We need a 12 kV ring main unit lineup for factories, hospitals and estates that run their own substation. In a row it has to do five jobs: a protected incoming circuit, a switched feeder, utility metering, and two protected outgoing circuits. It's 630 A, 50 Hz, 20 kA for one second with 50 kA peak, 42 kV for a minute and 75 kV impulse. Plan for 300 lineups a year and a build cost around €30,000 each. Customers don't want any insulating gas to top up or recover.

The rooms are tight: no more than 2650 wide, 1050 deep and 2050 high with everything on it, and 1500 kg. It bolts to floor channels 690 apart, front to back, with M12. Behind it is an 800 mm passage that is closed while it's live, so a fault must blow that way and never at the operator. Cables come up through the floor, one 240 mm² per phase, on EN 50181 type C connectors. The station gives us 230 V; protection must still work for 3 s after that fails. The utility fits its own meters and seals that section. Enclosure IP3X.

The people using it are electricians who do this twice a year. Wrong order must be impossible, and nobody gets at a cable that isn't earthed. They must see the earthed contacts with their own eyes. Earthing a live cable by mistake mustn't depend on a steady hand. No more than 250 N on a 300 mm lever, every switching point padlockable, and ready to close again within 15 s, by hand too if the motor is dead. We're an ordinary switchgear builder: sheet metal, welding, paint, machining, assembly and a high-voltage test bay. Foundries, forges, moulders, resin and rubber casters, extruders, platers, spring makers and electronics firms are all within a day's drive.

## Design

**Three phases in a narrow panel**

Width decides the insulation. For 75 kV impulse I want about 120 mm of air between bare metal parts. With conductors 40 wide, an air-insulated switch panel needs 3 × 40 + 4 × 120 + 4 for its walls, or 604 mm. Four of those and a 700 metering panel make 3116, against 2650 allowed. A sealed gas tank would be narrow enough, but it brings back the gas that customers don't want. So each phase gets its own cast epoxy pole with an earthed skin. The pole is 114 wide with at least 14 of resin beside its cavity, and stands at 132 pitch. Three fit in a 420 panel, and the lineup is 4 × 420 + 700 = 2380 before end sheets and screw heads.

Height is shared between a cable box below, poles and mechanism in the middle, and a control box above. The busbars run behind the control box, so they add no height. They are 40 × 10 copper in screened silicone, about 12 thick at its thinnest, and plug onto type C cones on the poles.

Inside a pole, a bought vacuum interrupter breaks the current. For the switched feeder I could design a simpler load switch. That saves three interrupters a lineup, but needs a second pole, frame and set of interlocks for only 300 panels a year. The cost aim settles it: all four switch panels share one pole family and one mechanism, 1200 a year. The feeder leaves out the closing pawl with its coil, button and charge flag, and gets two sensors and a blind over the crank's socket instead.

**One pair of blades, one order of work**

A separate isolator and earthing switch would need an interlock between them. Instead, one pair of copper blades swings from service through upright to earth, so it can't be in both places. Upright, it stands 125 from either contact. The blades are 32 × 6 each; at the slot for the drive pin 2 × 23.7 × 6 = 284 mm² is left, and 630 A gives 2.2 A/mm².

Two sockets drive the blades through a rack, one for each half of its 62.8 travel. The rack's edge keeps the wrong crank out. A shutter on the closing slide grips the isolating shaft's square while the breaker is closed. A bolt stands 1 mm over the cable cover, whose hooks need 13 mm of lift, and rises only as the blades reach earth. With the cover off, a sprung block slides under that bolt and keeps the cable earthed.

A hand can't be trusted to earth a live cable fast enough, so a toggle spring does it. The lever turns the shaft 15° to dead centre; then the spring throws it, and the socket's 75° of lost motion lets it run ahead of the hand. The spring falls from about 1600 to 880 N over 24 mm, about 30 J. Bringing it back is the hardest lever work: about 32 Nm from the spring and 19 from the blades, so 51 Nm, or 170 N on the lever.

**Closing on stored energy**

Each contact is pressed with 1620 N. Three of them and the opening spring's 955 N make 5.8 kN at the push bar. An 80:40 crank halves that to 2.9 kN at the slide that the cam lifts. The closing spring goes from 530 to 1780 N over 40 mm, which stores 46 J; I estimate that closing takes 32.

The motor turns at 30 rpm and the gears are 17:51, so the cam's 195° takes 3.3 s at that speed; under load I count on 50° a second, or about 4 s. A hand crank drives the same wheel through its own one-way clutch. Charging peaks at an estimated 28 Nm on the cam, about 9 Nm at the crank. A slip ring protects the train at 39 Nm. At its 20% tolerance it may slip anywhere from 31 to 47 Nm: still above the need, and below the 50 Nm of the one-way clutches on the cam shaft.

**Bare metal only around the meters**

The metering transformers have open terminals, so that bay is air insulated. Its phases stand one behind the other, 165 apart, which leaves 125 between 40 mm bars. A laminate board with three rails waits for the utility's meters. Six drilled screws stand out through the doors for its sealing wire. The section's four roof bolts, two of which also hold its rear cover, have drilled heads for that wire too; plain ones would leave a way in past the sealed doors.

Fault gas needs its own way out. A thin patch in each pole's floor, or a field of slots in the cable box's rear wall, lets it into a duct behind, and a 260 mm square flap in the rear cover folds outward. Behind the metering flap a slotted guard keeps fingers from the bars. The cable box's slots do the same for the cables. They are 50 × 10, as in that guard, and 76 of them open 38,000 mm²; a plain window of 340 × 110 would open 37,400 and let a hand in.

**How it gets made**

Frames are 2 mm galvanised sheet, punched and folded, with 3 mm for the wall that carries the poles and the deck under the current transformers. The cabinet and fronts come to roughly 105 kg a switch panel. Half as thick again would add about 210 kg and take the lineup over 1500. Only the fronts are painted, which also serves the cost.

The poles are cast under pressure round their copper, interrupter and threaded bars. The bars stand proud of the resin, directly on the steel wall, so the bolts clamp no plastic. The cranks on the cross shafts, the slides and the racks are laser-cut from 450 HB wear plate, which needs no forging die and no hardening afterwards; only their working faces are milled. Shafts with pins pointing several ways are investment cast, because turning them from bar would waste most of it. Socket guards and lids run to thousands a year, enough for injection moulds. Interrupters, relays, transformers, motors, clutches, cable connectors and locks are bought.

Each switch unit is built on the bench: poles on their wall, then frame, shafts, gears, front plate and springs, then the cable box. It slides sideways into the left wall, which already carries floor and control box, and the right wall is riveted on. Then the panels are lined up, control gear and doors, busbars, coupling bolts and cables go in, and the other fronts, roofs, rear covers and end sheets close the lineup.

**Against the brief**

- Size: met, 2392 × 933 × 1844 over screw heads, knobs and roof supplies, against 2650 × 1050 × 2050 allowed.
- Mass: estimated at 1300 kg, to be weighed.
- 630 A: conductors sized; temperature rise to be tested.
- 20 kA, 50 kA peak, 42 and 75 kV: to be tested. Earthing onto a live cable is only calculated so far.
- Fault gas to the rear: the path is there; to be tested.
- No gas: met.
- Cables, floor and mains: met, with type C cones, holes for M12 at 690 and a 230 V inlet.
- Protection for 3 s: the supply's capacitors give 440 J, and relay, motor, heater, instruments and lock draw about 120 W, so about 3.7 s; to be tested.
- Utility's meters: met, with rails and a test block. Seals: met, with drilled screws at both doors and drilled bolts for that section's roof and rear cover.
- IP3X: vents are 2.4 wide; the door gaps and floor openings are to be probed.
- Order of work: met in the switch panels by the rack, the shutter and a sector on the isolating shaft, which blocks the closing pawl between that shaft's stops; in the feeder the blind and the sensors do that. Missed in the metering section: its lower door unlocks only when the bars are dead, but nothing stops them being switched on again while it is open. Each isolating shaft needs a lock that gives up its key only while it holds the shaft isolated, and that door a lock that needs all four keys and keeps them until it is shut; their room behind the fronts has to be worked out. Cable access: met from the front by the cover bolt; the rear covers are only bolted, so there it rests on the closed passage. Behind them the slots in the cable box's rear wall keep fingers out. The fault gas test must include these slots and the metering flap's guard.
- Seeing the earthed contacts: the blades' tips end about 3 mm below the ports' clear opening, so they are seen by looking slightly down; the view is to be tried in a dark room.
- Lever force: about 170 N by calculation, to be measured.
- Padlocks: missed in part. The incomer's earthing socket has an electromagnetic lock and no lid, and the relays and local/remote switches on the doors take no padlock. The other eleven sockets, the buttons and the door keys take a padlock whose shackle passes a 5 mm hole. The incomer's socket must get the same lid as those; the eye for its padlock would lie 30 below the lock's case, which stands 14 out, and the shackle's room there has to be worked out. The relays and local/remote switches must get clear covers that take a padlock; the covers' hinges, and their room between the instruments, have to be worked out.
- Ready in 15 s: about 4 s by motor, to be timed; the hand crank needs 1.6 turns.
- Cost: not costed. The shared pole and mechanism, unpainted frames and laser-cut cranks serve it.

The trade-offs I accept: busbars are serviced from the passage behind, and a pole can be unbolted only once the mechanism in front of it is out. The slip ring's lower limit is just 11% above an estimated charging torque, so that stays open: the torque must be measured, and a ring of closer tolerance found if it comes near 31 Nm.

The key locks for the metering section's lower door, the lid for the incomer's earthing socket, and the covers for the relays and local/remote switches aren't yet in the model that follows. All three hold up its release.

design.py (build123d, millimetres) builds the pieces and their assembly, and ends with product, the parts list, where each made piece names the folder of its shop programs. Its other words: bodies: what moves as one, the first standing still; joins: how the copies of a body hold; joints: a tree, each at 0 in the pose drawn; stops: copies that meet at the end of a range; loops: pins that close a linkage; couples: gears, screws, belts and cables; followers: pushed along until they touch; springs: their two ends; cables: drawn only; order: each copy with the way it comes from, and how far; show: about six seconds of the product at work; stands: false if it is held, hung or bolted down; mounted: what a wall, door or bench holds; yearly: how many are made in a year; spec: the ratings, loads, sizes and flows of such a product; drives: what moves each axis; tools: tool points with their payload; harnesses: wires and cables with their ends, holds and runs, cut to length. Part 1 of 8:

FILE: design.py
"""12 kV solid-insulated ring main unit: breaker, load switch, metering and two more breaker panels."""

from math import asin, atan, atan2, cos, degrees, hypot, pi, radians, sin, sqrt, tan

from build123d import *


# ---------------------------------------------------------------- sizes
# In a panel x runs from its left side, y back from the face of its doors, z up from the floor.

# Lineup
WIDTH, METER_WIDTH, HEIGHT, DEPTH = 420, 700, 1780, 900
MID, METER_MID = WIDTH / 2, METER_WIDTH / 2
PANEL_X = {"V1": 0, "C2": WIDTH, "M3": 2 * WIDTH, "V4": 2 * WIDTH + METER_WIDTH, "V5": 3 * WIDTH + METER_WIDTH}
BREAKERS, LOAD_SWITCH, METERING, INCOMER = ["V1", "V4", "V5"], ["C2"], ["M3"], ["V1"]
SWITCHES = ["V1", "C2", "V4", "V5"]

# Cabinets
SHEET, SKIN, PAN = 2, 1.5, 20  # frame sheet, front sheet, depth of the doors
FACE, LOW_FACE, STEP_Z, POST = PAN, 70, 753, 28  # the frame's front above and below the step; width of its posts
BACK, TOP, FLOOR_Z = DEPTH - SHEET, HEIGHT - SHEET, 80
POST_X = 16  # line of the screws in the walls' flanges
RIVET_HOLE, PILOT, TAPPING_HOLE, WIRE_HOLE = 4.9, 3.8, 5.5, 30
BOX_RIVETS = [(130, 737), (512, 200)]  # y, z
WALL_RIVETS = [(296, 800), (296, 1250)]
FLOOR_RIVETS, CONTROL_RIVETS = [(200, 60), (760, 60)], [(296, 1700)]  # in the right wall only
FOOT, ANCHORS, ANCHOR_HOLE, ANCHOR_ACCESS = 48, [(28, 150), (28, 840)], 14, 32  # for M12, and for its washer and socket through the floor
ROOF_BOLTS = [(POST_X, 120), (POST_X, 875)]  # the rear ones also hold the rear cover down on its hooks
REAR_Y, REAR_LIP_Y, REAR_HOOKS_Z = DEPTH + 10, 860, (100, 520, 940, 1360)
BUS_WINDOW = (365, 815, 1320, 1610)  # y, y, z, z
COUPLINGS = [(345, 1465), (835, 1465), (130, 400)]
END_SCREWS = [(845, z) for z in (32, 580, 807, 1194, 1732)]
END_RIVETS = [(140, 250), (140, 1530)]
PANEL_WIRING = (150, 1345)  # y, z of the hole for the wires from panel to panel
ROOF_WIRING, LOOM_AT, METER_LOOM_AT = (60, 150), (386, 98), (50, 90)  # x, y of the grommets
BRIDGE_LONG, BRIDGE_WIDE, BRIDGE_HIGH = 24, 5, 4  # lanced for cable ties
COUNTERSINK, RIVET_CONE, M6_COLLAR, M8_COLLAR = 9, 120, 1.5, 2
VENT, FLAP, FLAP_Z = 2.4, 260, 500  # slits and relief flap of the rear covers
FLAP_LEDGE, GUARD_SLOT, GUARD_PITCH = 20, (50, 10), (60, 14)  # of the guard behind the metering panel's flap, and of the cable boxes' relief slots
KNOCKOUT_AT, KNOCKOUT, KNOCKOUT_HIGH = (60, 450), 20.5, 1  # for the M20 gland of the station earth

# Fronts
GAP = 4  # from a panel's side to its door
DOOR_Z, FASCIA_Z, COVER_Z = (1286, HEIGHT), (784, 1260), (76, 724)
COVER_Y, COVER_GAP, COVER_LIFT = LOW_FACE - PAN, 6, 15
HOOKS_Z, HOOK_HIGH, HOOK_HANG = (130, 395, 660), 13, COVER_LIFT - 2
HOOK_SLOT = HOOK_HIGH + COVER_LIFT + 2  # the hooks pass from 13 to 17 of lift
FASCIA_BOLT_Z, TONGUES_X = 1274, (70, 350)
FASCIA_BOLTS = [(x, FASCIA_BOLT_Z) for x in (POST_X, WIDTH - POST_X)]
HEADER_Z, HEADER_HIGH = 1764, 32
PIVOT_X, PIVOT_Y, DOOR_SWING, HINGE_HIGH, LEAF_SCREW, BASE_SCREW = 8, -1, 105, 28, 13, 4
HINGES_Z = (1357, 1714)
LOCK_AT = (374, 1528)
RELAY_AT, RELAY_CUT = (150, 1615), (150, 215)
RELAY_SCREEN, METER_SCREEN = (113, 88), (55, 42)
METER_AT, CONTROLLER_AT = {"V": (314, 1678), "C": (160, 1671)}, {"V": (314, 1588), "C": (267, 1671)}
METER_CUT, CONTROLLER_CUT, INDICATOR_CUT, LINK_CUT, CHARGE_FLAG_CUT = (68, 68), (45, 45), (92, 44), (9, 28), (19, 9)
LAMP_Z, BUTTON_Z, DEVICE_HOLE = 1430, 1370, 22.5
LINKS_X, LAMPS_X, CAM_SWITCH_X = (92, 152), (212, 272, 332), 130
VOLTAGE_AT, FAULT_AT = (156, 1205), (264, 1205)
PORT_Z, PORT_HOLE = 1136, 48
BREAKER_FLAG, ISOLATOR_FLAG, CHARGE_FLAG = (222, 1073), (325, 896), (145, 851)
TRIP_AT, CLOSE_AT, BUTTON_TRAVEL = (162, 976), (162, 926), 11
CHARGE_AT, ISOLATE_AT, EARTH_AT = (45, 860), (240, 954), (240, 837)
SOCKETS = {"charging": CHARGE_AT, "isolating": ISOLATE_AT, "earthing": EARTH_AT}
EARTH_LOCK_AT, EARTH_LOCK_CUT, LOCK_EAR = (222, 892), (54, 40), (12, 12)
HANDLE_Z, HANDLE_SCREWS, WARNING_Z, GRILLE_Z = 654, [(-70, -14), (70, -14)], 686, 521
DIAMOND, DIAMOND_PITCH = 26, 32.5
MOULDED, DRAFT = 3, 1  # wall and draft of the mouldings
POWDER, LOCATING, BARREL_PLAY = 0.2, 1.4, 0.5  # room for both coats of a front sheet; length of a collar or peg in it; play of a threaded barrel
HANDLE_HALF, HANDLE_CORNER, VISOR, GRIP_HALF, GRIP_LOW, GRIP_OUT, HANDLE_PILOT = 140, 3, ((0, 14), (-30, 37)), 102, -50, 26, 19
SUPPLY = (125, 215, 64)
SUPPLY_X, SUPPLY_Y, SUPPLY_SCREWS = {"V1": 172, "C2": 180, "V4": 188, "V5": 200}, 30, (32.5, 182.5)

# Guards and their lids; z runs out from the sheet, x from the padlock's staple to the hinge
SOCKET_GUARD, BUTTON_GUARD, FLIP_COVER = 57, 48, 44
SOCKET_BORE, BUTTON_BORE, GUARD_BASE, GUARD_COLLAR = 32, 22.6, 4, 10
SOCKET_BARREL, BUTTON_BARREL, BARREL_PITCH, GUARD_NUT = 40, 30, 1.5, 4
GUARD_PEG, GUARD_PEG_IN = 4, 4.5  # so far in from the rim
STAPLE, STAPLE_HEAD, SHACKLE_HOLE, SHACKLE_OUT, SHACKLE_Z = 3.5, 9, 5, 5.5, 10.5  # the eye stands so far beyond the rim
LID_TOP, LID_WALL, LID_EDGE, HASP_WIDE, HASP_THICK, HASP_OUT = 18, 2, 3, 14, 2.5, 14
LID_HINGE, LID_KNUCKLE, FORK_GAP, FORK_CHEEK = 5, 6.4, 8, 3  # the hinge stands so far beyond the rim, level with the lid's lip
LID_PIN, LID_PIN_FLATS, LID_PLAY, LID_GRIP = 3.5, 2.2, 0.3, 0.08  # the slit eyes of the fork spring on the pins
BUTTON_LID_SWING, SOCKET_LID_SWING = 96, 130.5  # until it lies on its fork, or on the fascia

# Metering fronts
UPPER_DOOR_Z, LOWER_DOOR_Z = (1275, HEIGHT), (60, 1255)
UPPER_HINGES_Z, LOWER_HINGES_Z = (1348, 1526, 1704), (121, 479, 807, 1164)
WINDOW_AT, WINDOW = (328, 1571), (498, 277)
FLUSH_LOCKS, CYLINDER, CYLINDER_UP = [(638, 1526), (638, 1099), (638, 182)], 15, 27
METER_VOLTAGE_AT, METER_GRILLES_Z = (METER_MID, 1353), (243, 1044)
DOOR_LOCK_AT, DOOR_LOCK_CUT, LOCK_THREAD = (588, 634), (58, 86), 7.2
SEAL_X, UPPER_SEALS_Z, LOWER_SEALS_Z = 683, (1362, 1382), (277, 297, 987, 1007)
SEAL_HEAD, SEAL_OUT, SEAL_HOLE, SEAL_THREAD = 9, 6, 11, 8
SEAL_COLLARS = [(SEAL_X - METER_WIDTH, z) for z in UPPER_SEALS_Z + LOWER_SEALS_Z]  # in the right wall's post
METER_RAILS_X, METER_RAIL_SCREWS_Z, BOARD_Y, BOARD = (148, 350, 552), (1445, 1685), 216, 5
METER_SLOTS_Z = (1476, 1566)  # in the two right-hand rails behind the window, a screw for the meter waits at the foot of each slot
METER_RAIL_SCREWS = [(x, z) for x in METER_RAILS_X for z in METER_RAIL_SCREWS_Z] + [(x, z) for x in METER_RAILS_X[1:] for z in METER_SLOTS_Z]
METER_FLOOR_Z, TEST_BLOCK_Z = 1290, 1362
TEST_BLOCK_SCREWS = [(METER_MID + side * 85, TEST_BLOCK_Z) for side in (-1, 1)]
ROOF_HANDLE_AT, ROOF_HANDLE_SPAN = (210, 60), 70
ROOF_HANDLE_SCREWS = [(ROOF_HANDLE_AT[0] + side * ROOF_HANDLE_SPAN / 2, ROOF_HANDLE_AT[1]) for side in (-1, 1)]

# Control box
CONTROL_FLOOR_Z, RAIL_Z = 1298, 1560
DUCT_X, DUCT_Z, DUCT_LONG, DUCT_HIGH, DUCT_DEEP, DUCT_PITCH = 215, 1440, 270, 40, 60, 20
MINIATURE_BREAKER_X, CARRIER_X, TERMINAL_ROW_X, TERMINALS, TERMINAL, TERMINAL_HIGH = 66, 164, 312, 23, 6.2, 47.7
CARD_LONG, CARD_WIDE, CARD = 150, 72, 1.6  # the control board
FUSES_X, FUSES_Y, FUSE_PEG = -35, (-8, 6, 26), 2.7
LOOM_BRACKETS = {"door": (52, 1690, -90), "upper door": (50, 1390, 90), "lower door": (50, 830, 90)}  # x, z, angle
BRACKET_HIGH, BRACKET_WIDE, BRACKET, EARTH_BLADE = 10, 14, 0.8, (24, -13)

# Machining and forming
THREADS = {4: (0.7, 3.3), 5: (0.8, 4.2), 6: (1, 5), 8: (1.25, 6.8), 10: (1.5, 8.5), 12: (1.75, 10.2), 16: (2, 14)}  # pitch, tap drill
RUNNING, SLIDING, TIGHT = 0.05, 0.1, 0.02  # off a shaft in a bush, off one in a plate, and on one that is lightly pressed
PRESSED = 0.05  # on what a press fit alone holds
LEAD_IN, EDGE_BREAK, DRILL_ANGLE, FORGING_DRAFT, FORGING_STOCK = 1, 0.5, 118, 3, 1.5
M16_RELIEF, THREAD_RELIEF = 13, 4  # DIN 76

# Poles
POLES_X = (MID - 132, MID, MID + 132)
WALL_Y, WALL = 280, 3  # rear face and thickness of the wall that carries them
GEAR_WALL_Y = WALL_Y - SHEET  # inside of the control box above it
POLE_COVER, GASKET, GASKET_FREE = 8, 2, 2.5  # the gasket as the poles squeeze it, and as it is cut
POLE_Y = WALL_Y + POLE_COVER + GASKET
POLE_HALF, RESIN, POLE_Z = 57, 14, (850, 1286)
CAVITY_Z, CAVITY_END, CORE_DRAFT = (884, 1252), 655, 0.5
BURST_Y, BURST, BURST_Z = 367, (70, 70), 880.5  # a patch 2 thick in the floor: it bursts at about 2 bar, the side walls at 4
POLE_BOLT_X, POLE_BOLTS_Z, INSERT_LONG, INSERT_HALF, INSERT_THREAD = 35, (866, 1270), 94, 8, 27
INSERT_FACE = WALL_Y - POLE_Y  # it stands through gasket and cover on the steel wall, so the bolts clamp no plastic
INSERT_FLANK = [(INSERT_HALF, INSERT_FACE), (INSERT_HALF, 22), (10, 24), (10, 29)]
INSERT_SECTION = INSERT_FLANK + [(-u, v) for u, v in INSERT_FLANK[::-1]]
BOTTLE_Z, BOTTLE_D, BOTTLE_LONG, BOTTLE_STUD, STEM_OUT = 1215, 68, 165, 12, 25
CONTACT_GAP, WIPE = 9, 4  # the latch and the drive's give take 1 of the wipe
BOTTLE_Y, STEM_Y = CAVITY_END + BOTTLE_LONG, CAVITY_END - STEM_OUT - CONTACT_GAP
CONE_FOOT, CONE_TIP, CONE_LONG, COLLAR, CONE_THREAD = 56, 46, 90, 70, 29  # EN 50181 type C
CONDUCTOR, BAR_WIDE, BAR_THICK = 25, 40, 10
BUS_STEM, STEM_SPIGOT, STEM_GROOVE, STEM_GROOVES_Z = 32, 16, 30, ((12, 16), (24, 28))
BUSES_Y, BUS_CONE_Z, RISER_Z = (425, 590, 755), 1325, 1290
BUS_Z = BUS_CONE_Z + CONE_LONG + 1
PLUG_TIP, PLUG_TOP, PLUG_LONG, PLUG_STUD, JACKET_GRIP = 48, 56, 64, 36, 1.5  # the jackets are moulded so much under cones and plugs
CABLE_CONE_Y, CABLE_CONE_Z, LEG_Y, LEG_BEND = 430, 600, 590, 40
CABLE_Y, CABLE_D, CABLE_WALL_Y = 320, 36, 495
SENSOR_TUBE_Y, SENSOR_TUBE, SENSOR_TUBE_BORE, SENSOR_TUBE_LONG = CABLE_CONE_Y + 4, 54, 49, 40
SENSOR_TAP, SENSOR_MOUTH, BULLET, BULLET_DEEP = 8, COLLAR / 2 - 0.5, 4, 6.5
BETWEEN_X = (MID - 66, MID + 66)  # half way from pole to pole
HINGE_Y, HINGE_Z, HINGE_FACE, HINGE_SCREW_Z = 465, 935, 500, 899
BLADE_LONG, BLADE_WIDE, BLADE_THICK, BLADE_CLAMP, TONGUE = 209, 32, 6, 172, 10
CONTACT_Z, ISOLATING_GAP, LINK_SCREW_Z, LINK_THICK = 1083, 125, 1120, 8
TONGUE_HIGH, CONTACT_BASE, CONTACT_THREAD, HINGE_FOOT = 30, 27, 17, 8
HINGE_TENON, HINGE_TENON_DEEP = 30, 4  # it sits between two ribs of the pole, which line the blades up with their tongues
EARTH_SHANK, EARTH_FLANGE, EARTH_THREAD = 20, 10, 17
BLADE_PIN, EYE_BORE, PIVOT_DISCS = 8, 8.05, 5
PIVOT_DISC, BLADE_DISC = (0.6, 0.8), (0.4, 0.55)  # thickness and fitted height; 1.05 and 0.9 high when free
DRAW_Z, DRAW_ROD, PUSH_ROD, PUSH_ROD_Y = 980, 20, 24, 220
PUSH_ROD_THREAD, DRAW_ROD_THREAD, EYE_THICK, EYE_NECK, EYE_RUN_OUT = 44, 20, 9, 50, 7
ROD_NUT, ROD_NUT_HIGH, ROD_SPIGOT, ROD_SPIGOT_LONG, ROD_NUT_THREAD, LINK_WASHER = 27, 8, 16, 40, 23, (23, 2.5)
ROD_NUT_Y, ROD_PLAY = STEM_Y - LINK_THICK - LINK_WASHER[1], 3  # the rods float in cover and wall, and the gasket wipes them
STEM_STUD, STEM_HEXAGON, STEM_THREAD = 40, 32, 18
SIGHT_Z, SIGHT_HOLE, SIGHT_WINDOW = 1132, 50, (50, 56)
HORN, HORN_RISE = 12, 30  # earthed, the blades' horns stand so far over their contact, level with its tongue, where the ports show them
SPRING_BOSS, SPRING_BOSS_HIGH = 18, 3

# Earthing
EARTH_WIDE, EARTH_THICK, EARTH_X, EARTH_JOINT_Z, EARTH_BAR_Z = 30, 5, BETWEEN_X[1], 800, 165
EARTH_Y, EARTH_BAR_Y = WALL_Y - WALL - EARTH_THICK, CABLE_WALL_Y - EARTH_THICK  # the bar lies behind the cables
EARTH_BEND, EARTH_END, EARTH_HOLES, EARTH_TAB_X, DROPPER_LOW = 5, 12, (15, 45), 635, 128
EARTH_LAP_X = EARTH_END + EARTH_HOLES[0]
SCREENS_X, EARTH_HOLE, NUT_STRIP = WIDTH - EARTH_X, 11, (25, 10)
EARTH_THREADS = [(x, EARTH_BAR_Z) for at in (EARTH_LAP_X, EARTH_END + EARTH_HOLES[1], EARTH_X) for x in (at, WIDTH - at)]  # laps, station earth, dropper and screens

# Cable box
CLEAT_HALF, CLEAT_DEEP, CLEAT_HIGH, CLEAT_GAP, CLEAT_SCREW_Z, CLEAT_TAB = 170, 32, 36, 1, 18, (40, 28)
CLEAT_PILOT, CLEAT_HOLE, CLEAT_BOSS, CLEAT_SEAT, CLEAT_SEAT_Y = 5, 7, 13, 14, 31.5
HEATER_AT, HEATER = (MID, 380), (200, 100)
COLLAR_HOLE = COLLAR + 8
RELIEF_SLOTS = [(MID + GUARD_PITCH[0] * (column - 2.5), 192 + GUARD_PITCH[1] * row) for column in range(6) for row in range(10 if 0 < column < 5 else 18)]  # the outer columns run on up beside the heater
FLUX_SLIT, FLUX_SLIT_Y, FLUX_SLIT_Z = 3, CABLE_Y - 20, CABLE_CONE_Z + 20  # from phase to phase, so that no steel closes round one of them

# Mechanism
PLATE, PLATE_Y, WEB_Y, CHEEK_X, FRAME_Z = 4, 62, 116, 18, 775
INSIDE_Y, BEHIND_Y, PLATE_X, FLANGE_X, PLATE_TOP = PLATE_Y + PLATE, WEB_Y + PLATE, 26, 368, 1116
MODULE, PINION_TEETH, WHEEL_TEETH, GEAR_Y, GEAR_WIDE, BACKLASH = 2, 17, 51, 110, 14, 0.2
END_PLAY, BETWEEN_PLATES = 0.2, WEB_Y - INSIDE_Y
CLUTCH, PINION_HUB, PINION_TEETH_Z, PINION_LONG = (14, 20, 26), 26, (3, 20), 46.5  # HFL1426
SQUARE, SQUARE_Y = 14, 35  # the squares for crank and lever, and where they begin
CAM_AT = (CHARGE_AT[0] + 60, CHARGE_AT[1] + 32)
MOTOR_AT, MOTOR_D, MOTOR_EARS, MOTOR_FLANGE = (CAM_AT[0], CAM_AT[1] - MODULE * (PINION_TEETH + WHEEL_TEETH) / 2), 56, [(-36, 0), (36, 0)], 3
CAM_Y, CAM_WIDE, CAM_BASE, CAM_HEEL, ROLLER = 94, 12, 22, 55, 22
CAM_SLOPES = [(196, 0), (210, 0.6), (222, 0.66), (236, 0.15), (256, 0.145), (300, 0.06), (328, 0), (332, 0), (338, -0.05), (344, 0)]  # degrees, lift a degree
CAM_START, CAM_DROP = CAM_SLOPES[0][0], CAM_SLOPES[-1][0]
CRANK_Y, CRANK_THICK, CRANK_THROW, CRANK_ANGLE, CHARGED, FINGER = 44, 6, 20, 285, 195, 42
CAM_SEAT, CRANK_SEAT, CRANK_HUB, CRANK_BOSS, FINGER_FACE = (24, 20.5), (15, 12), 12, 28, 6  # the seats' diameters and widths over flats
SNAIL, SNAIL_DROP, SET_SCREW_Z = (15, 24), 187, -4  # the radii of the crank's snail, and the turn at which the charge flag falls off it
FREEWHEEL, INNER_KEY, KEY_SEAT, KEY_ROOM = (20, 47), (12, 6, 4), 2.5, 0.1  # CSK20
SLIP_RING, WHEEL_LIP = (49, 12), (43, 2)  # diameter and width of the wheel's tolerance ring, and of its lip
BEARING, SNAP_RING, BACKSTOP_SEAT, BACKSTOP_SHOULDER = (17, 40, 12), (44.6, 1.1), 8, 41  # 6203 NR; the one-way bearing's seat in the nut plate
BEARING_Y, FREEWHEEL_Y = INSIDE_Y + 3, GEAR_Y + WHEEL_LIP[1]
KEY_Y = FREEWHEEL_Y - GEAR_WIDE / 2
BUSHES = {25: (32, 20, 39, 3.5)}  # outside, length, flange and its thickness
ANCHOR_REACH, CLOSING_SPRING_Y, CLOSED, SPRING_PIN, HOOK_GROOVE, HOOK_SEAT = 215, 20, 330, 16, 8, 12
ROD_HEAD, ROD_EYE, ROD_COLLAR, ROD_GUIDE, ROD_TAIL = 30, 14, (13, 17), (20, 184), (10, 247)  # the closing spring's rod; lengths from its eye
CRANK_JOURNAL = (CRANK_Y - CLOSING_SPRING_Y - ROD_EYE / 2 - 0.5, CRANK_Y - CLOSING_SPRING_Y + ROD_EYE / 2 + 5)
TRUNNION, TRUNNION_SEAT, TRUNNION_Y, CIRCLIP = 32, 8, (7, 36), (11.5, 17, 1)  # DIN 471, 12
CIRCLIP_GROOVE = (-PLATE - END_PLAY - CIRCLIP[2] - SLIDING, -PLATE - END_PLAY)
EARTHING_WIRE = 7.5
HOOK_OUT = (HOOK_SEAT + EARTHING_WIRE) / 2  # from the axis of a pin to the middle of the hook on it
COIL_D, COIL_STROKE, EARTH_LOCK_STROKE, DOOR_BOLT_STROKE = 36, 5, 12, 15
OVERRUN, LATCH_DROP = 1, 0.5  # from the cam's full lift on to the stops of slide and push bar, and back down to the latch
SLIDE_X, SLIDE_WIDE, SLIDE_THICK, LIFT, SLIDE_PILLARS_Z = 120, 34, 15, 2 * (CONTACT_GAP + WIPE), (985, 1100)
SLIDE_Y, GUIDE, PILLAR, PILLAR_BORE, TENON_HIGH, TENON_LONG = INSIDE_Y + 0.2, 14, 24, 8.5, 16, 10
LEVER, FORK, HUB, CRANK_WIDE, KNUCKLE, CROSS_SHAFT, CROSS_JOURNAL = 80, 40, 47, 12, 16, 30, 25
CHEEK_SEAT = BUSHES[CROSS_JOURNAL][0]
PUSH_BAR, PUSH_FLATS, PUSH_SEAT, PUSH_HOLE = 30, 22, 38, 12
SWITCH_SHAFT = (153, BOTTLE_Z - FORK)
SWITCH_ANGLE = degrees(asin(LIFT / 2 / LEVER))
PUSH_BAR_Y = SWITCH_SHAFT[0] - FORK * tan(radians(SWITCH_ANGLE))
PUSH_TRAVEL = 2 * (SWITCH_SHAFT[0] - PUSH_BAR_Y)
POST_WIDE, POST_HIGH, POST_SCREWS, POST_THREAD, SHUTTER_Y, SHUTTER, SLIDE_POST_Z = 12, 30, (-8, 8), 11, 8, 3, 1043
FLAG_KEY, FLAG_KEY_ROOM = 6, (0.8, 0.5)  # a tenon on each post, which lines its flag or shutter up; the room allows for the plate's rolled thickness
LATCH_Y, LATCH_X, TRIP_PIVOT_Z, PAWL_PIVOT_Z, PROP, LATCH_ROLLER, LATCH_BORE = 44, (126, 178), 1016, 840, 40, 19, 8.1
LATCH_ROLLER_Z, LATCH_STUD, LATCH_SHANK, LATCH_STUD_LONG = TRIP_PIVOT_Z + PROP + LATCH_ROLLER / 2 - LIFT, 8, 10, 20  # KRV19
BITE, RELEASE_X, TRIP_SPRING_Z, PAWL_SPRING_Z, SPRING_SEAT = 3, 165, 992, 880, 1.5
TRIP_COIL_Z, CLOSE_COIL_Z = TRIP_PIVOT_Z + PROP, PAWL_PIVOT_Z - PROP
ROCKER, ROCKER_PIVOT, ROCKER_SHOULDER, ROCKER_THREAD = 2, 7, 2.5, 7  # sheet of the light levers, and their screws DIN 923 M5
ROCKER_Y, PAWL_FACE_Y = PLATE_Y - SLIDING - ROCKER, LATCH_Y - 2
FLAG_PIVOT, CATCH_PIVOT, LINK_PIVOT, LINK_PEG, LINK_SWING, LIFTER_X = (58, 911), (236, 1002), (208, 929), (5, 22, 185), 24, 179  # the peg by diameter, radius and angle
PRONG_X, PAWL_SWING, SENSOR_LONG, FLUSH_SENSOR, TARGET_SENSOR = (203, 213), 7.8, 26, 3.5, 18  # how far the sensors' faces stand from their lock nuts
SENSOR_AT, LEVER_SENSOR_AT, BUFFER_AT, AUXILIARY_AT, EARTH_SWITCH_AT = (76, 822), (205, 1097), (165, BOTTLE_Z), (255, BOTTLE_Z), (183, DRAW_Z)
BUFFER_THREAD, BUFFER_BODY, NUT_PLATE = (25, 1.5), (-33, 11), 10
RACK_X, RACK_PILLARS_Z, RACK_POST_Z = 278, (865, 1020), 896
RACK_Y, RACK_STEP = WEB_Y - END_PLAY, 31.4
STROKE, PARKED, DRIVE_PIN, PIN_PLAY, NECK = 90, 62, 12, 0.6, 18  # each socket's turn; with the blades isolated, both pins stand so many degrees out of the rack
THROW = RACK_STEP / (sin(radians(PARKED)) + sin(radians(STROKE - PARKED)))
LONG_JAW_X, SHORT_JAW_X = ISOLATE_AT[0] + 9.5, ISOLATE_AT[0] + 17.5
CRANK_WEB_Z, SECTOR_Z = (SLIDE_THICK + 0.7, 34), (28, 34)  # forward from the frame's web
SECTOR, SECTOR_R, FEELER, TARGET = (153, 223), 36, (32, 230), (29, 200)  # the feeler and the sensor's target by radius and angle
ISOLATING_PEG, EARTHING_PEG = (10, 28, 45), (12, 26, -100)  # diameter, radius, angle
TOGGLE_THROW, TOGGLE_REACH, TOGGLE_LINE, DEAD_CENTRE, TOGGLE_HUB, TOGGLE_ARM = 36, 210, 152, 15, 24, 10
TOGGLE_ANGLE, TOGGLE_Y, EARTHING_SPRING_Y = TOGGLE_LINE - 180 - DEAD_CENTRE, BEHIND_Y + END_PLAY, 168
LOST_MOTION, SOCKET_PIN, SOCKET_PIN_Y, SLEEVE, NOSE_Y, EARTH_SQUARE_Y, EARTH_BOLT_Y = STROKE - DEAD_CENTRE, 6, 50, 30, 40, 16, 10
RACK_LEVER, DRAW_FORK, DRAW_BAR, DRAW_FLATS, DRAW_SEAT, DRAW_HOLE = 82, 108, 20, 14, 22, 9
ISOLATOR_SHAFT = (187, DRAW_Z + DRAW_FORK)
ISOLATOR_ANGLE = degrees(asin(RACK_STEP / RACK_LEVER))
DRAW_STEP = DRAW_FORK * tan(radians(ISOLATOR_ANGLE))
DRAW_BAR_Y, DRAW_EYE = ISOLATOR_SHAFT[0] + DRAW_STEP, HINGE_Y - ISOLATOR_SHAFT[0] - DRAW_FLATS / 2
BLADE_ANGLE = degrees(atan(DRAW_STEP / (DRAW_Z - HINGE_Z)))
DETENT_AT, DETENT_Z, DETENT_SPRING_Y, NOTCH_X, NOTCH, DETENT_NOSE, DETENT_BORE = (314, 1010), 945, 107, 293, 8, 16, 10.1
COVER_BOLT_Y, COVER_BOLT_WIDE, COVER_BOLT_Z, COVER_BOLT_LIFT, FLAG_Y = 58, 14, COVER_Z[1] + 1, 20, 53
LEAF, LEAF_Z, LEAF_ARM, LEAF_TRAVEL, LEAF_SET = 0.8, (719, COVER_BOLT_Z + COVER_BOLT_LIFT - 0.5), 140, 14, 7  # free, its arm is bent so many degrees further
BLOCK_WIDE, BLOCK_LONG = 12, 36  # the interlock block on the leaf

# Metering set
DECK_Z, DECK, DECK_Y, DECK_HALF, DECK_BEAM = 803, 3, (250, 892), 100, 40
CT_HIGH, CT_TERMINAL, CT_BOLTS = 226, 40, [(-80, -55), (80, 55)]
VT_X, VT_BOLTS = 415, [(-112, -55), (112, 55)]
INSULATOR_HIGH, TAP_THICK, TAP_X = 216, 4, 125  # the bare taps hang 120 clear of wall and deck
PALM_X, PALM_PITCH, DROPPER_X, CLIPS_X, FUSE_RISE = 160, 40, 240, (160, 330), 22
CLIP_Z = FLOOR_Z + INSULATOR_HIGH + TAP_THICK
WALL_PLATE, FLOOR_BEAM_Y, FLOOR_BEAM_Z = 4, (405, 775), 25
CT_FEET = [(METER_MID + u, y + v) for y in BUSES_Y[::2] for u, v in CT_BOLTS]
VT_FEET = [(VT_X + u, y + v) for y in BUSES_Y for u, v in VT_BOLTS]
INSULATOR_FEET, INSULATOR_STUD = [(CLIPS_X[0], y) for y in BUSES_Y], 10
BAR_EDGE, BAR_BEND, TAP_WIDE, TAP_EDGE, TAP_BEND, PALM_HOLE, CLIP_THICK = 3, 15, 25, 1.5, 6, 13.5, 0.8


# ---------------------------------------------------------------- sketches and features

def polar(radius, angle, about=(0, 0)):
    return about[0] + radius * cos(radians(angle)), about[1] + radius * sin(radians(angle))


def rect(u0, u1, v0, v1, radius=0):
    return window((abs(u1 - u0), abs(v1 - v0)), ((u0 + u1) / 2, (v0 + v1) / 2), radius=radius)


def window(size, *centres, radius=0):
    with BuildSketch() as sketch:
        with Locations(*(centres or [(0, 0)])):
            RectangleRounded(*size, radius) if radius else Rectangle(*size)
    return sketch.sketch


def rounds(d, *centres):
    with BuildSketch() as sketch:
        with Locations(*(centres or [(0, 0)])):
            Circle(d / 2)
    return sketch.sketch


def slot(d, start, end):
    with BuildSketch() as sketch:
        SlotCenterPoint(((start[0] + end[0]) / 2, (start[1] + end[1]) / 2), end, d)
    return sketch.sketch


def arc_slot(d, centre, radius, start, sweep):
    with BuildSketch() as sketch:
        with BuildLine(mode=Mode.PRIVATE):
            arc = CenterArc(centre, radius, start, sweep)
        SlotArc(arc, d)
    return sketch.sketch


def hexagon(flats):
    with BuildSketch() as sketch:
        RegularPolygon(flats / 2, 6, major_radius=False)
    return sketch.sketch


def outline(*corners):
    """A polygon; a corner (u, v, radius) is rounded."""
    points, path = [Vector(*c[:2]) for c in corners], []
    for k, corner in enumerate(corners):
        here = points[k]
        if len(corner) == 2:
            path.append((here, None, here))
            continue
        a, b = (points[k - 1] - here).normalized(), (points[(k + 1) % len(points)] - here).normalized()
        half = radians(a.get_angle(b)) / 2
        run = corner[2] / tan(half)
        path.append((here + a * run, here + (a + b).normalized() * (corner[2] / sin(half) - corner[2]), here + b * run))
    with BuildSketch() as sketch:
        with BuildLine():
            for k, (start, middle, end) in enumerate(path):
                if (start - path[k - 1][2]).length > 1e-6:
                    Line(path[k - 1][2], start)
                if middle is not None:
                    ThreePointArc(start, middle, end)
        make_face()
    return sketch.sketch


def strip(thick, *line, radius=None):
    """The section of a sheet folded along its middle line; the inside radius is one thickness if none is given."""
    points, radius = [Vector(*p) for p in line], radius or thick
    ways = [(b - a).normalized() for a, b in zip(points, points[1:])]
    sides = {1: [], -1: []}
    for k, point in enumerate(points):
        a, b = ways[max(k - 1, 0)], ways[min(k, len(ways) - 1)]
        turn, mitre = a.cross(b).Z, Vector(-(a + b).Y, (a + b).X) / (1 + a.dot(b))
        for side, corners in sides.items():
            p = point + mitre * (side * thick / 2)
            corners.append((p.X, p.Y) if abs(turn) < 1e-6 else (p.X, p.Y, radius if turn * side > 0 else radius + thick))
    return outline(*sides[-1], *sides[1][::-1])


def gear(teeth):
    """Involute teeth of 20 degrees, the first on +u."""
    pitch = MODULE * teeth / 2
    base, root, tip = pitch * cos(radians(20)), pitch - 1.25 * MODULE, pitch + MODULE

    def involute(r):
        roll = sqrt(max((r / base) ** 2 - 1, 0))
        return degrees(roll - atan(roll))

    radii = [max(base, root) + (tip - max(base, root)) * share for share in (0, 0.1, 0.3, 0.6, 1)]
    flank = [(r, 90 / teeth - degrees(BACKLASH / 4 / pitch) + involute(pitch) - involute(r)) for r in radii]
    foot, crest = flank[0][1], flank[-1][1]
    with BuildSketch() as sketch:
        with BuildLine():
            for k in range(teeth):
                at = 360 * k / teeth
                for side in (-1, 1):
                    Spline(*[polar(r, at + side * half) for r, half in flank])
                    if root < base:
                        Line(polar(root, at + side * foot), polar(base, at + side * foot))
                ThreePointArc(polar(tip, at - crest), polar(tip, at), polar(tip, at + crest))
                ThreePointArc(polar(root, at + foot), polar(root, at + 180 / teeth), polar(root, at + 360 / teeth - foot))
        make_face()
    return sketch.sketch


def diamonds(centre):
    with BuildSketch() as sketch:
        with Locations(centre):
            for across, up in ((8, 4), (7, 3)):
                with GridLocations(DIAMOND_PITCH, DIAMOND_PITCH, across, up):
                    RegularPolygon(DIAMOND / 2, 4)
    return sketch.sketch


def pad(sketch, axis, start, end, mode=Mode.ADD):
    """Extrudes a sketch along an axis. Its u and v are y, z along x; x, z along y; x, y along z."""
    low = min(start, end)
    plane = {"x": Plane.YZ.offset(low), "y": Plane.XZ.offset(-low), "z": Plane.XY.offset(low)}[axis]
    extrude(plane * sketch, abs(end - start), dir=[float(axis == a) for a in "xyz"], mode=mode)


def cut(sketch, axis, start, end):
    pad(sketch, axis, start, end, Mode.SUBTRACT)


def drafted(sketch, start, end, mode=Mode.ADD):
    """Extrudes a sketch along z, narrowing from start to end."""
    extrude(Plane.XY.offset(start) * sketch, end - start, taper=DRAFT, mode=mode)


def bridges(*places):
    """Straps lanced up from a sheet along x of each place, for cable ties."""
    half, top, mitre = BRIDGE_LONG / 2, BRIDGE_LONG / 2 - BRIDGE_HIGH, SHEET / 2 * tan(radians(22.5))
    crown = [(top + mitre, BRIDGE_HIGH), (half + mitre, 0), (half + mitre, -SHEET), (half - mitre, -SHEET), (top - mitre, BRIDGE_HIGH - SHEET)]
    for place in places:
        extrude(place * window((BRIDGE_LONG, BRIDGE_WIDE)), -SHEET, mode=Mode.SUBTRACT)
        extrude(place * (Plane.XZ * outline(*crown[::-1], *[(-u, v) for u, v in crown])), BRIDGE_WIDE / 2, both=True)


def turn(*profile, at=Location(), mode=Mode.ADD):
    """Revolves a profile of (radius, height) about the z axis of a place."""
    revolve(at * (Plane.XZ * outline(*profile)), Axis.Z.located(at), mode=mode)


def steps(start, *lands, bore=0, at=Location(), mode=Mode.ADD):
    """A stepped round piece along z; each land is (diameter, where it ends)."""
    profile = [(bore / 2, start)]
    for d, end in lands:
        profile += [(d / 2, profile[-1][1]), (d / 2, end)]
    turn(*profile, (bore / 2, profile[-1][1]), at=at, mode=mode)


def shaft(start, *lands, bore=0):
    """A stepped piece as it is turned, with a lead-in at each end and the edges of its shoulders broken."""
    profile = [(bore / 2, start), (lands[0][0] / 2 - LEAD_IN, start), (lands[0][0] / 2, start + LEAD_IN)]
    for (d, z), (next_d, _) in zip(lands, lands[1:]):
        low, high, way = min(d, next_d) / 2, max(d, next_d) / 2, 1 if next_d > d else -1
        edge = [(high - EDGE_BREAK, z), (high, z + way * EDGE_BREAK)] if high - low > 2 * EDGE_BREAK else [(high, z)]
        profile += [(low, z), *edge][::way]
    d, end = lands[-1]
    turn(*profile, (d / 2, end - LEAD_IN), (d / 2 - LEAD_IN, end), (bore / 2, end))


def groove(d, start, end):
    turn((d / 2, start), (d, start), (d, end), (d / 2, end), mode=Mode.SUBTRACT)


def drill_point(d):
    return d / 2 / tan(radians(DRILL_ANGLE / 2))


def blind_hole(at, d, deep):
    turn((0, 0), (d / 2, 0), (d / 2, -deep), (0, -deep - drill_point(d)), at=at, mode=Mode.SUBTRACT)


def tapped(at, d, deep):
    """A blind thread under a place, drilled three pitches deeper."""
    pitch, core = THREADS[d]
    blind_hole(at, core, deep + 3 * pitch)
    steps(-deep, (d, 0), at=at, mode=Mode.SUBTRACT)


def parted(sketch, half, radius, draft=FORGING_DRAFT):
    """Extrudes a sketch of y, z both ways from a parting at x = 0, with draft and rounded edges."""
    with BuildPart(mode=Mode.PRIVATE) as side:
        extrude(Plane.YZ * sketch, half, taper=draft)
        fillet(max(side.faces().filter_by(Plane.YZ), key=lambda face: abs(face.center().X)).edges(), radius)
        mirror(about=Plane.YZ)
    add(side.part)


def blend(radius):
    """Rounds the sharp inside corners of a forging or casting."""
    sides = {}
    for face in faces():
        for edge in face.edges():
            sides.setdefault(edge, []).append(face.normal_at(edge @ 0.5))
    sharp = {edge: normals[0] - normals[-1] for edge, normals in sides.items() if normals[0].get_angle(normals[-1]) > 20}
    fillet([edge for edge, across in sharp.items() if solid().is_inside(edge @ 0.5 + across * 0.1)], radius)


def front(x, y, z, angle=0):
    """A place whose z points to the front, turned anticlockwise as seen from there."""
    return Pos(x, y, z) * Rot(90, 0, 0) * Rot(0, 0, angle)


def rear(x, y, z):
    return Pos(x, y, z) * Rot(-90, 0, 0)


def right(x, y, z, angle=0):
    return Pos(x, y, z) * Plane.YZ.location * Rot(0, 0, angle)


def left(x, y, z):
    return Pos(x, y, z) * Rot(0, -90, 0)


def down(x, y, z):
    return Pos(x, y, z) * Rot(180, 0, 0)


def facing(at, y=0, angle=0):
    return front(at[0], y, at[1], angle)


def both(x, width=WIDTH):
    return x, width - x


# ---------------------------------------------------------------- cabinets

TIES = {  # the bridges that the looms are tied to
    "Control box": {name: front(x, GEAR_WALL_Y, z, angle) for name, x, z, angle in (
        ("mains", 190, 1680, 0), ("rise", 34, 1610, 90), ("top", 60, 1700, 90), ("drop", 386, 1610, 90), ("leave", 340, 1345, 0), ("enter", 100, 1345, 0), ("arrive", 240, 1345, 0))},
    "Left wall": {"wall": right(SHEET, 160, DUCT_Z - 10, 180), "post": right(SHEET, 85, DUCT_Z + 55, 90)},
    "Right wall": {"head": left(-SHEET, 160, DUCT_Z - 12) * Rot(0, 0, -90)},
    "Metering left wall": {name: right(SHEET, y, z, 90) for name, y, z in (
        ("foot", 215, 250), ("low", 215, 560), ("deck", 215, 900), ("high", 130, 1160), ("upper post", 75, 1420), ("lower post", 70, 1040))},
    "Cable box": {"ceiling": down(LOOM_AT[0], 180, STEP_Z) * Rot(0, 0, 90), "corner": down(LOOM_AT[0], 400, STEP_Z) * Rot(0, 0, 90), "side": front(384, CABLE_WALL_Y, 490),
                  **{f"under L{k + 1}": front(x + 42, CABLE_WALL_Y, 490) for k, x in enumerate(POLES_X[:2])}},
}


def hook_slots(heights):
    return window((4, HOOK_SLOT), *[(POST_X, z + HOOK_SLOT / 2) for z in heights])


def wall_features():
    """Rear, top and foot flanges and the holes that every side wall has."""
    edge, half = 2 * SHEET, SHEET / 2
    pad(strip(SHEET, (half, BACK - 10), (half, BACK - half), (POST, BACK - half)), "z", edge, TOP - edge)
    pad(strip(SHEET, (half, TOP - 10), (half, TOP - half), (POST, TOP - half)), "y", FACE + edge, BACK - edge)
    pad(strip(SHEET, (half, 10), (half, half), (FOOT, half)), "y", 100, BACK - edge)
    cut(rounds(ANCHOR_HOLE, *ANCHORS), "z", 0, SHEET)
    pad(rounds(8 + SHEET, *ROOF_BOLTS), "z", TOP - SHEET - M8_COLLAR, TOP)  # drawn collars, tapped M8 for the roof's bolts
    cut(rounds(8, *ROOF_BOLTS), "z", TOP - SHEET - M8_COLLAR, TOP)
    cut(hook_slots(REAR_HOOKS_Z), "y", BACK - SHEET, BACK)
    cut(rounds(7, (POST_X, 12)), "y", FACE, LOW_FACE + SHEET)
    cut(rect(*BUS_WINDOW, 20), "x", 0, SHEET)  # for the busbars, and for the bar by which a single panel is slung
    cut(window((EARTH_THICK + 4, EARTH_WIDE + 4), (EARTH_BAR_Y - EARTH_THICK / 2, EARTH_BAR_Z)), "x", 0, SHEET)
    cut(rounds(9, *COUPLINGS), "x", 0, SHEET)
    cut(rounds(WIRE_HOLE, PANEL_WIRING), "x", 0, SHEET)


def side_wall():
    edge, half = 2 * SHEET, SHEET / 2
    with BuildPart() as wall:
        pad(outline((LOW_FACE + edge, 0), (96, 0), (96, 7), (100, 7), (100, edge), (BACK - edge, edge), (BACK - edge, TOP - edge),
                    (FACE + edge, TOP - edge), (FACE + edge, STEP_Z), (LOW_FACE + edge, STEP_Z)), "x", 0, SHEET)
        for y, low, high in ((FACE, STEP_Z, TOP - edge), (LOW_FACE, 0, STEP_Z - SHEET)):
            pad(strip(SHEET, (POST, y + half), (half, y + half), (half, y + 10)), "z", low, high)
        wall_features()
        with Locations(*[left(0, y, z) for y, z in BOX_RIVETS + WALL_RIVETS]):
            CounterSinkHole(RIVET_HOLE / 2, COUNTERSINK / 2, SHEET, RIVET_CONE)
        cut(rounds(PILOT, *END_SCREWS), "x", 0, SHEET)
        cut(rounds(RIVET_HOLE, *END_RIVETS), "x", 0, SHEET)
        cut(rounds(5.5, *[(PIVOT_X + BASE_SCREW, z) for z in HINGES_Z]), "y", FACE, FACE + SHEET)
        cut(rounds(6.6, (POST_X, FASCIA_BOLT_Z)), "y", FACE, FACE + SHEET)
        cut(hook_slots(HOOKS_Z), "y", LOW_FACE, LOW_FACE + SHEET)
    return wall.part


def coupling_collars(places):
    """Drawn and tapped M8, for the bolts from the panel on the left"""
    pad(rounds(8 + SHEET, *places), "x", 0, SHEET + M8_COLLAR)
    cut(rounds(8, *places), "x", 0, SHEET + M8_COLLAR)


def make_left_wall():
    with BuildPart() as wall:
        add(side_wall())
        coupling_collars(COUPLINGS)
        bridges(*TIES["Left wall"].values())
    return wall.part


def make_right_wall():
    """It closes the cabinet once the wired switch unit is in, so it is riveted all round."""
    with BuildPart() as wall:
        mirror(side_wall(), Plane.YZ)
        with Locations(*[right(0, y, z) for y, z in FLOOR_RIVETS + CONTROL_RIVETS]):
            CounterSinkHole(RIVET_HOLE / 2, COUNTERSINK / 2, SHEET, RIVET_CONE)
        bridges(*TIES["Right wall"].values())
    return wall.part


def metering_wall():
    edge, half = 2 * SHEET, SHEET / 2
    with BuildPart() as wall:
        pad(outline((FACE + edge, 0), (96, 0), (96, 7), (100, 7), (100, edge), (BACK - edge, edge), (BACK - edge, TOP - edge), (FACE + edge, TOP - edge)), "x", 0, SHEET)
        pad(strip(SHEET, (POST, FACE + half), (half, FACE + half), (half, FACE + 10)), "z", 0, TOP - edge)
        wall_features()
        cut(rounds(5.5, *[(PIVOT_X + BASE_SCREW, z) for z in UPPER_HINGES_Z + LOWER_HINGES_Z]), "y", FACE, FACE + SHEET)
    return wall.part


def make_metering_left_wall():
    with BuildPart() as wall:
        add(metering_wall())
        coupling_collars(COUPLINGS[2:])
        bridges(*TIES["Metering left wall"].values())
    return wall.part


def make_metering_right_wall():
    with BuildPart() as wall:
        mirror(metering_wall(), Plane.YZ)
        pad(rounds(6 + SHEET, *SEAL_COLLARS), "y", FACE, FACE + SHEET + M6_COLLAR)  # drawn collars, tapped M6
        cut(rounds(6, *SEAL_COLLARS), "y", FACE, FACE + SHEET + M6_COLLAR)
    return wall.part


def channel(width, level, rim, thick=SHEET):
    """The section of a cross member between the side walls: the middle of its web lies at level, its flanges end at rim."""
    x0, x1 = both(SHEET + thick / 2, width)
    return strip(thick, (x0, rim), (x0, level), (x1, level), (x1, rim))


def floor_features(width, face):
    level = FLOOR_Z - SHEET / 2
    pad(channel(width, level, 45), "y", face + 10, BACK - 6)
    pad(strip(SHEET, (face + SHEET / 2, 0), (face + SHEET / 2, level), (face + 20, level)), "x", *both(POST + 2, width))  # plinth
    cut(rounds(ANCHOR_ACCESS, *[(x, y) for edge, y in ANCHORS for x in both(edge, width)]), "z", FLOOR_Z - SHEET, FLOOR_Z)  # sealed on site, like the cable entries


def make_floor_pan(slit_open=True):
    level, tab_y, (wide, high) = FLOOR_Z - SHEET / 2, CABLE_Y + CLEAT_DEEP + SHEET / 2, CLEAT_TAB
    with BuildPart() as floor:
        floor_features(WIDTH, LOW_FACE)
        for x in POLES_X:
            cut(slot(CABLE_D + 6, (x, CABLE_Y - 100), (x, CABLE_Y)), "z", FLOOR_Z - SHEET, FLOOR_Z)
        if slit_open:
            cut(window((POLES_X[2] - POLES_X[0], FLUX_SLIT), (MID, FLUX_SLIT_Y)), "z", FLOOR_Z - SHEET, FLOOR_Z)
        for x in BETWEEN_X:  # tabs for the cleat's screws, turned up from under it
            cut(rect(x - wide / 2 - 5, x + wide / 2 + 5, tab_y - high - 4, tab_y + 6), "z", FLOOR_Z - SHEET, FLOOR_Z)
            pad(strip(SHEET, (tab_y + 12, level), (tab_y, level), (tab_y, FLOOR_Z + high)), "x", x - wide / 2, x + wide / 2)
            cut(rounds(CLEAT_PILOT, (x, FLOOR_Z + CLEAT_SCREW_Z)), "y", tab_y - SHEET, tab_y + SHEET)
        cut(rounds(RIVET_HOLE, *FLOOR_RIVETS), "x", MID, WIDTH)
        pad(rounds(KNOCKOUT, KNOCKOUT_AT), "z", FLOOR_Z - SHEET - KNOCKOUT_HIGH, FLOOR_Z - SHEET)
        cut(rounds(KNOCKOUT, KNOCKOUT_AT), "z", FLOOR_Z - KNOCKOUT_HIGH, FLOOR_Z)
    return floor.part

def make_metering_floor():
    level, tab_y = FLOOR_Z - SHEET / 2, CABLE_WALL_Y + SHEET / 2
    with BuildPart() as floor:
        floor_features(METER_WIDTH, FACE)
        cut(rect(EARTH_TAB_X - 28, EARTH_TAB_X + 28, tab_y - 105, tab_y + 6), "z", FLOOR_Z - SHEET, FLOOR_Z)
        pad(strip(SHEET, (tab_y + 12, level), (tab_y, level), (tab_y, EARTH_BAR_Z + 15)), "x", EARTH_TAB_X - 20, EARTH_TAB_X + 20)  # earth tab
        cut(rounds(9, (EARTH_TAB_X, EARTH_BAR_Z)), "y", CABLE_WALL_Y, CABLE_WALL_Y + SHEET)
        pad(rounds(8 + SHEET, *VT_FEET, *INSULATOR_FEET), "z", FLOOR_Z - SHEET - M8_COLLAR, FLOOR_Z)  # drawn collars, tapped M8
        cut(rounds(8, *VT_FEET, *INSULATOR_FEET), "z", FLOOR_Z - SHEET - M8_COLLAR, FLOOR_Z)
    return floor.part


def make_floor_beam():
    """Spot-welded under the metering floor: its two flanges carry the voltage transformers from wall to wall."""
    (near, far), top = FLOOR_BEAM_Y, FLOOR_Z - SHEET
    with BuildPart() as beam:
        pad(strip(SHEET, (near, FLOOR_BEAM_Z), (near, top - SHEET / 2), (far, top - SHEET / 2), (far, FLOOR_BEAM_Z)), "x", *both(3 * SHEET + 1, METER_WIDTH))
        cut(rounds(14, *[(x, y) for x, y in VT_FEET + INSULATOR_FEET if near < y < far]), "z", top - SHEET, top)
    return beam.part


def make_cable_box(slit_open=True):
    shelf, wall = STEP_Z + SHEET / 2, CABLE_WALL_Y + SHEET / 2
    with BuildPart() as box:
        pad(strip(SHEET, (FACE + 10, shelf), (wall, shelf), (wall, FLOOR_Z + 1)), "x", *both(3 * SHEET))
        pad(strip(SHEET, (FACE + SHEET / 2, 800), (FACE + SHEET / 2, shelf), (FACE + 20, shelf)), "x", *both(POST + 2))
        pad(channel(WIDTH, shelf, 722), "y", LOW_FACE + 10, CABLE_WALL_Y - SHEET)
        pad(channel(WIDTH, wall, 526), "z", FLOOR_Z + 1, STEP_Z - SHEET)
        cut(rounds(RIVET_HOLE, *BOX_RIVETS), "x", 0, WIDTH)
        cut(window((21, 2.5), *[(x, FASCIA_Z[0] + 1.25) for x in TONGUES_X]), "y", FACE, FACE + SHEET)
        cut(window((COVER_BOLT_WIDE + 1, SHUTTER + 1), (MID, COVER_BOLT_Y + SHUTTER / 2)), "z", STEP_Z, STEP_Z + SHEET)
        cut(window((EARTH_WIDE + 2, EARTH_THICK + 2), (EARTH_X, EARTH_Y - EARTH_THICK / 2)), "z", STEP_Z, STEP_Z + SHEET)
        cut(rounds(WIRE_HOLE, LOOM_AT), "z", STEP_Z, STEP_Z + SHEET)
        cut(rounds(COLLAR_HOLE, *[(x, CABLE_CONE_Z) for x in POLES_X]), "y", CABLE_WALL_Y, CABLE_WALL_Y + SHEET)
        if slit_open:
            cut(window((POLES_X[2] - POLES_X[0], FLUX_SLIT), (MID, FLUX_SLIT_Z)), "y", CABLE_WALL_Y, CABLE_WALL_Y + SHEET)
        cut(window(GUARD_SLOT, *RELIEF_SLOTS), "y", CABLE_WALL_Y, CABLE_WALL_Y + SHEET)  # an arc's gas leaves to the rear duct and its flap, but no finger gets in
        cut(rounds(EARTH_HOLE, *EARTH_THREADS), "y", CABLE_WALL_Y, CABLE_WALL_Y + SHEET)
        cut(rounds(9, *[(x, CABLE_CONE_Z) for x in BETWEEN_X]), "y", CABLE_WALL_Y, CABLE_WALL_Y + SHEET)
        bridges(*TIES["Cable box"].values())
    return box.part


def make_nut_strip():
    """Behind the cable box, it gives each bolt of the earth bar a full thread."""
    with BuildPart() as bar:
        pad(window((WIDTH - 2 * EARTH_END, NUT_STRIP[0]), (MID, 0)), "z", 0, NUT_STRIP[1])
        cut(rounds(10, *[(x, 0) for x, _ in EARTH_THREADS]), "z", 0, NUT_STRIP[1])
    return bar.part


def make_lintel():
    y, z = LOW_FACE + SHEET / 2, STEP_Z - SHEET / 2
    with BuildPart() as lintel:
        pad(strip(SHEET, (y, 700), (y, z), (LOW_FACE + BLOCK_LONG + 2, z)), "x", *both(POST + 2))
        cut(window((60, 40), *[(x, y + 27) for x in both(POST)]), "z", STEP_Z - SHEET, STEP_Z)  # room for the grommet
        cut(rect(*both(MID - BLOCK_WIDE / 2 - 1.5), LEAF_Z[0] - 0.3, LEAF_Z[1] + 0.5), "y", LOW_FACE, LOW_FACE + SHEET)  # for the interlock block
    return lintel.part


def sight_windows():
    return window(SIGHT_WINDOW, *[(x, SIGHT_Z) for x in POLES_X], radius=8)


def make_pole_wall():
    level, face = WALL_Y - WALL / 2, WALL_Y - WALL
    low, high = STEP_Z + SHEET, CONTROL_FLOOR_Z - 2
    with BuildPart() as wall:
        pad(channel(WIDTH, level, WALL_Y + 30, WALL), "z", low + 2 * WALL, high - 2 * WALL)
        pad(strip(WALL, (WALL_Y + 40, low + WALL / 2), (level, low + WALL / 2), (level, high - WALL / 2), (WALL_Y + 40, high - WALL / 2)), "x", *both(SHEET + 2 * WALL))
        cut(rounds(RIVET_HOLE, *WALL_RIVETS), "x", 0, WIDTH)
        for x in POLES_X:
            pole_holes(x, "y", face, WALL_Y, 2, ROD_PLAY + 1)
        cut(sight_windows(), "y", face, WALL_Y)
        cut(rounds(EARTH_HOLE, (EARTH_X, EARTH_JOINT_Z)), "y", face, WALL_Y)
        seat = front(BETWEEN_X[0], face, BOTTLE_Z)  # emboss that centres the opening spring
        boss = [(0, 0), (SPRING_BOSS / 2 + SPRING_BOSS_HIGH, 0), (SPRING_BOSS / 2, SPRING_BOSS_HIGH), (0, SPRING_BOSS_HIGH)]
        turn(*boss, at=seat)
        turn(*boss, at=seat * Pos(0, 0, -WALL), mode=Mode.SUBTRACT)
    return wall.part


def make_control_box():
    lip, level, back = FACE + 1.5 * SHEET, CONTROL_FLOOR_Z + SHEET / 2, WALL_Y - SHEET / 2
    with BuildPart() as box:
        pad(strip(SHEET, (lip, 1250), (lip, level), (back, level), (back, TOP - 3)), "x", *both(3 * SHEET))
        pad(channel(WIDTH, back, WALL_Y + 30), "z", CONTROL_FLOOR_Z + 2 * SHEET, TOP - 6)
        pad(rounds(6 + SHEET, *FASCIA_BOLTS), "y", lip, FACE + 2 * SHEET + M6_COLLAR)  # drawn collars, tapped M6
        cut(rounds(6, *FASCIA_BOLTS), "y", FACE, FACE + 2 * SHEET + M6_COLLAR)
        cut(rounds(WIRE_HOLE, LOOM_AT), "z", CONTROL_FLOOR_Z, CONTROL_FLOOR_Z + SHEET)
        cut(rounds(RIVET_HOLE, *CONTROL_RIVETS), "x", MID, WIDTH)
        bridges(*TIES["Control box"].values())
    return box.part


def make_meter_box():
    lip, level, back = FACE + SHEET / 2, METER_FLOOR_Z - SHEET / 2, BOARD_Y + BOARD + SHEET / 2
    with BuildPart() as box:
        pad(strip(SHEET, (FACE + 10, level), (back, level), (back, TOP - 3)), "x", *both(3 * SHEET, METER_WIDTH))
        pad(strip(SHEET, (lip, 1240), (lip, level), (FACE + 20, level)), "x", *both(POST + 2, METER_WIDTH))
        pad(channel(METER_WIDTH, level, level + 30), "y", FACE + 10, back - 3)
        pad(channel(METER_WIDTH, back, back + 32), "z", level + 3, TOP - 6)
        cut(rounds(PILOT, *METER_RAIL_SCREWS, *TEST_BLOCK_SCREWS), "y", BOARD_Y, back + SHEET)
        cut(rounds(WIRE_HOLE, METER_LOOM_AT), "z", level - SHEET, level + SHEET)
    return box.part
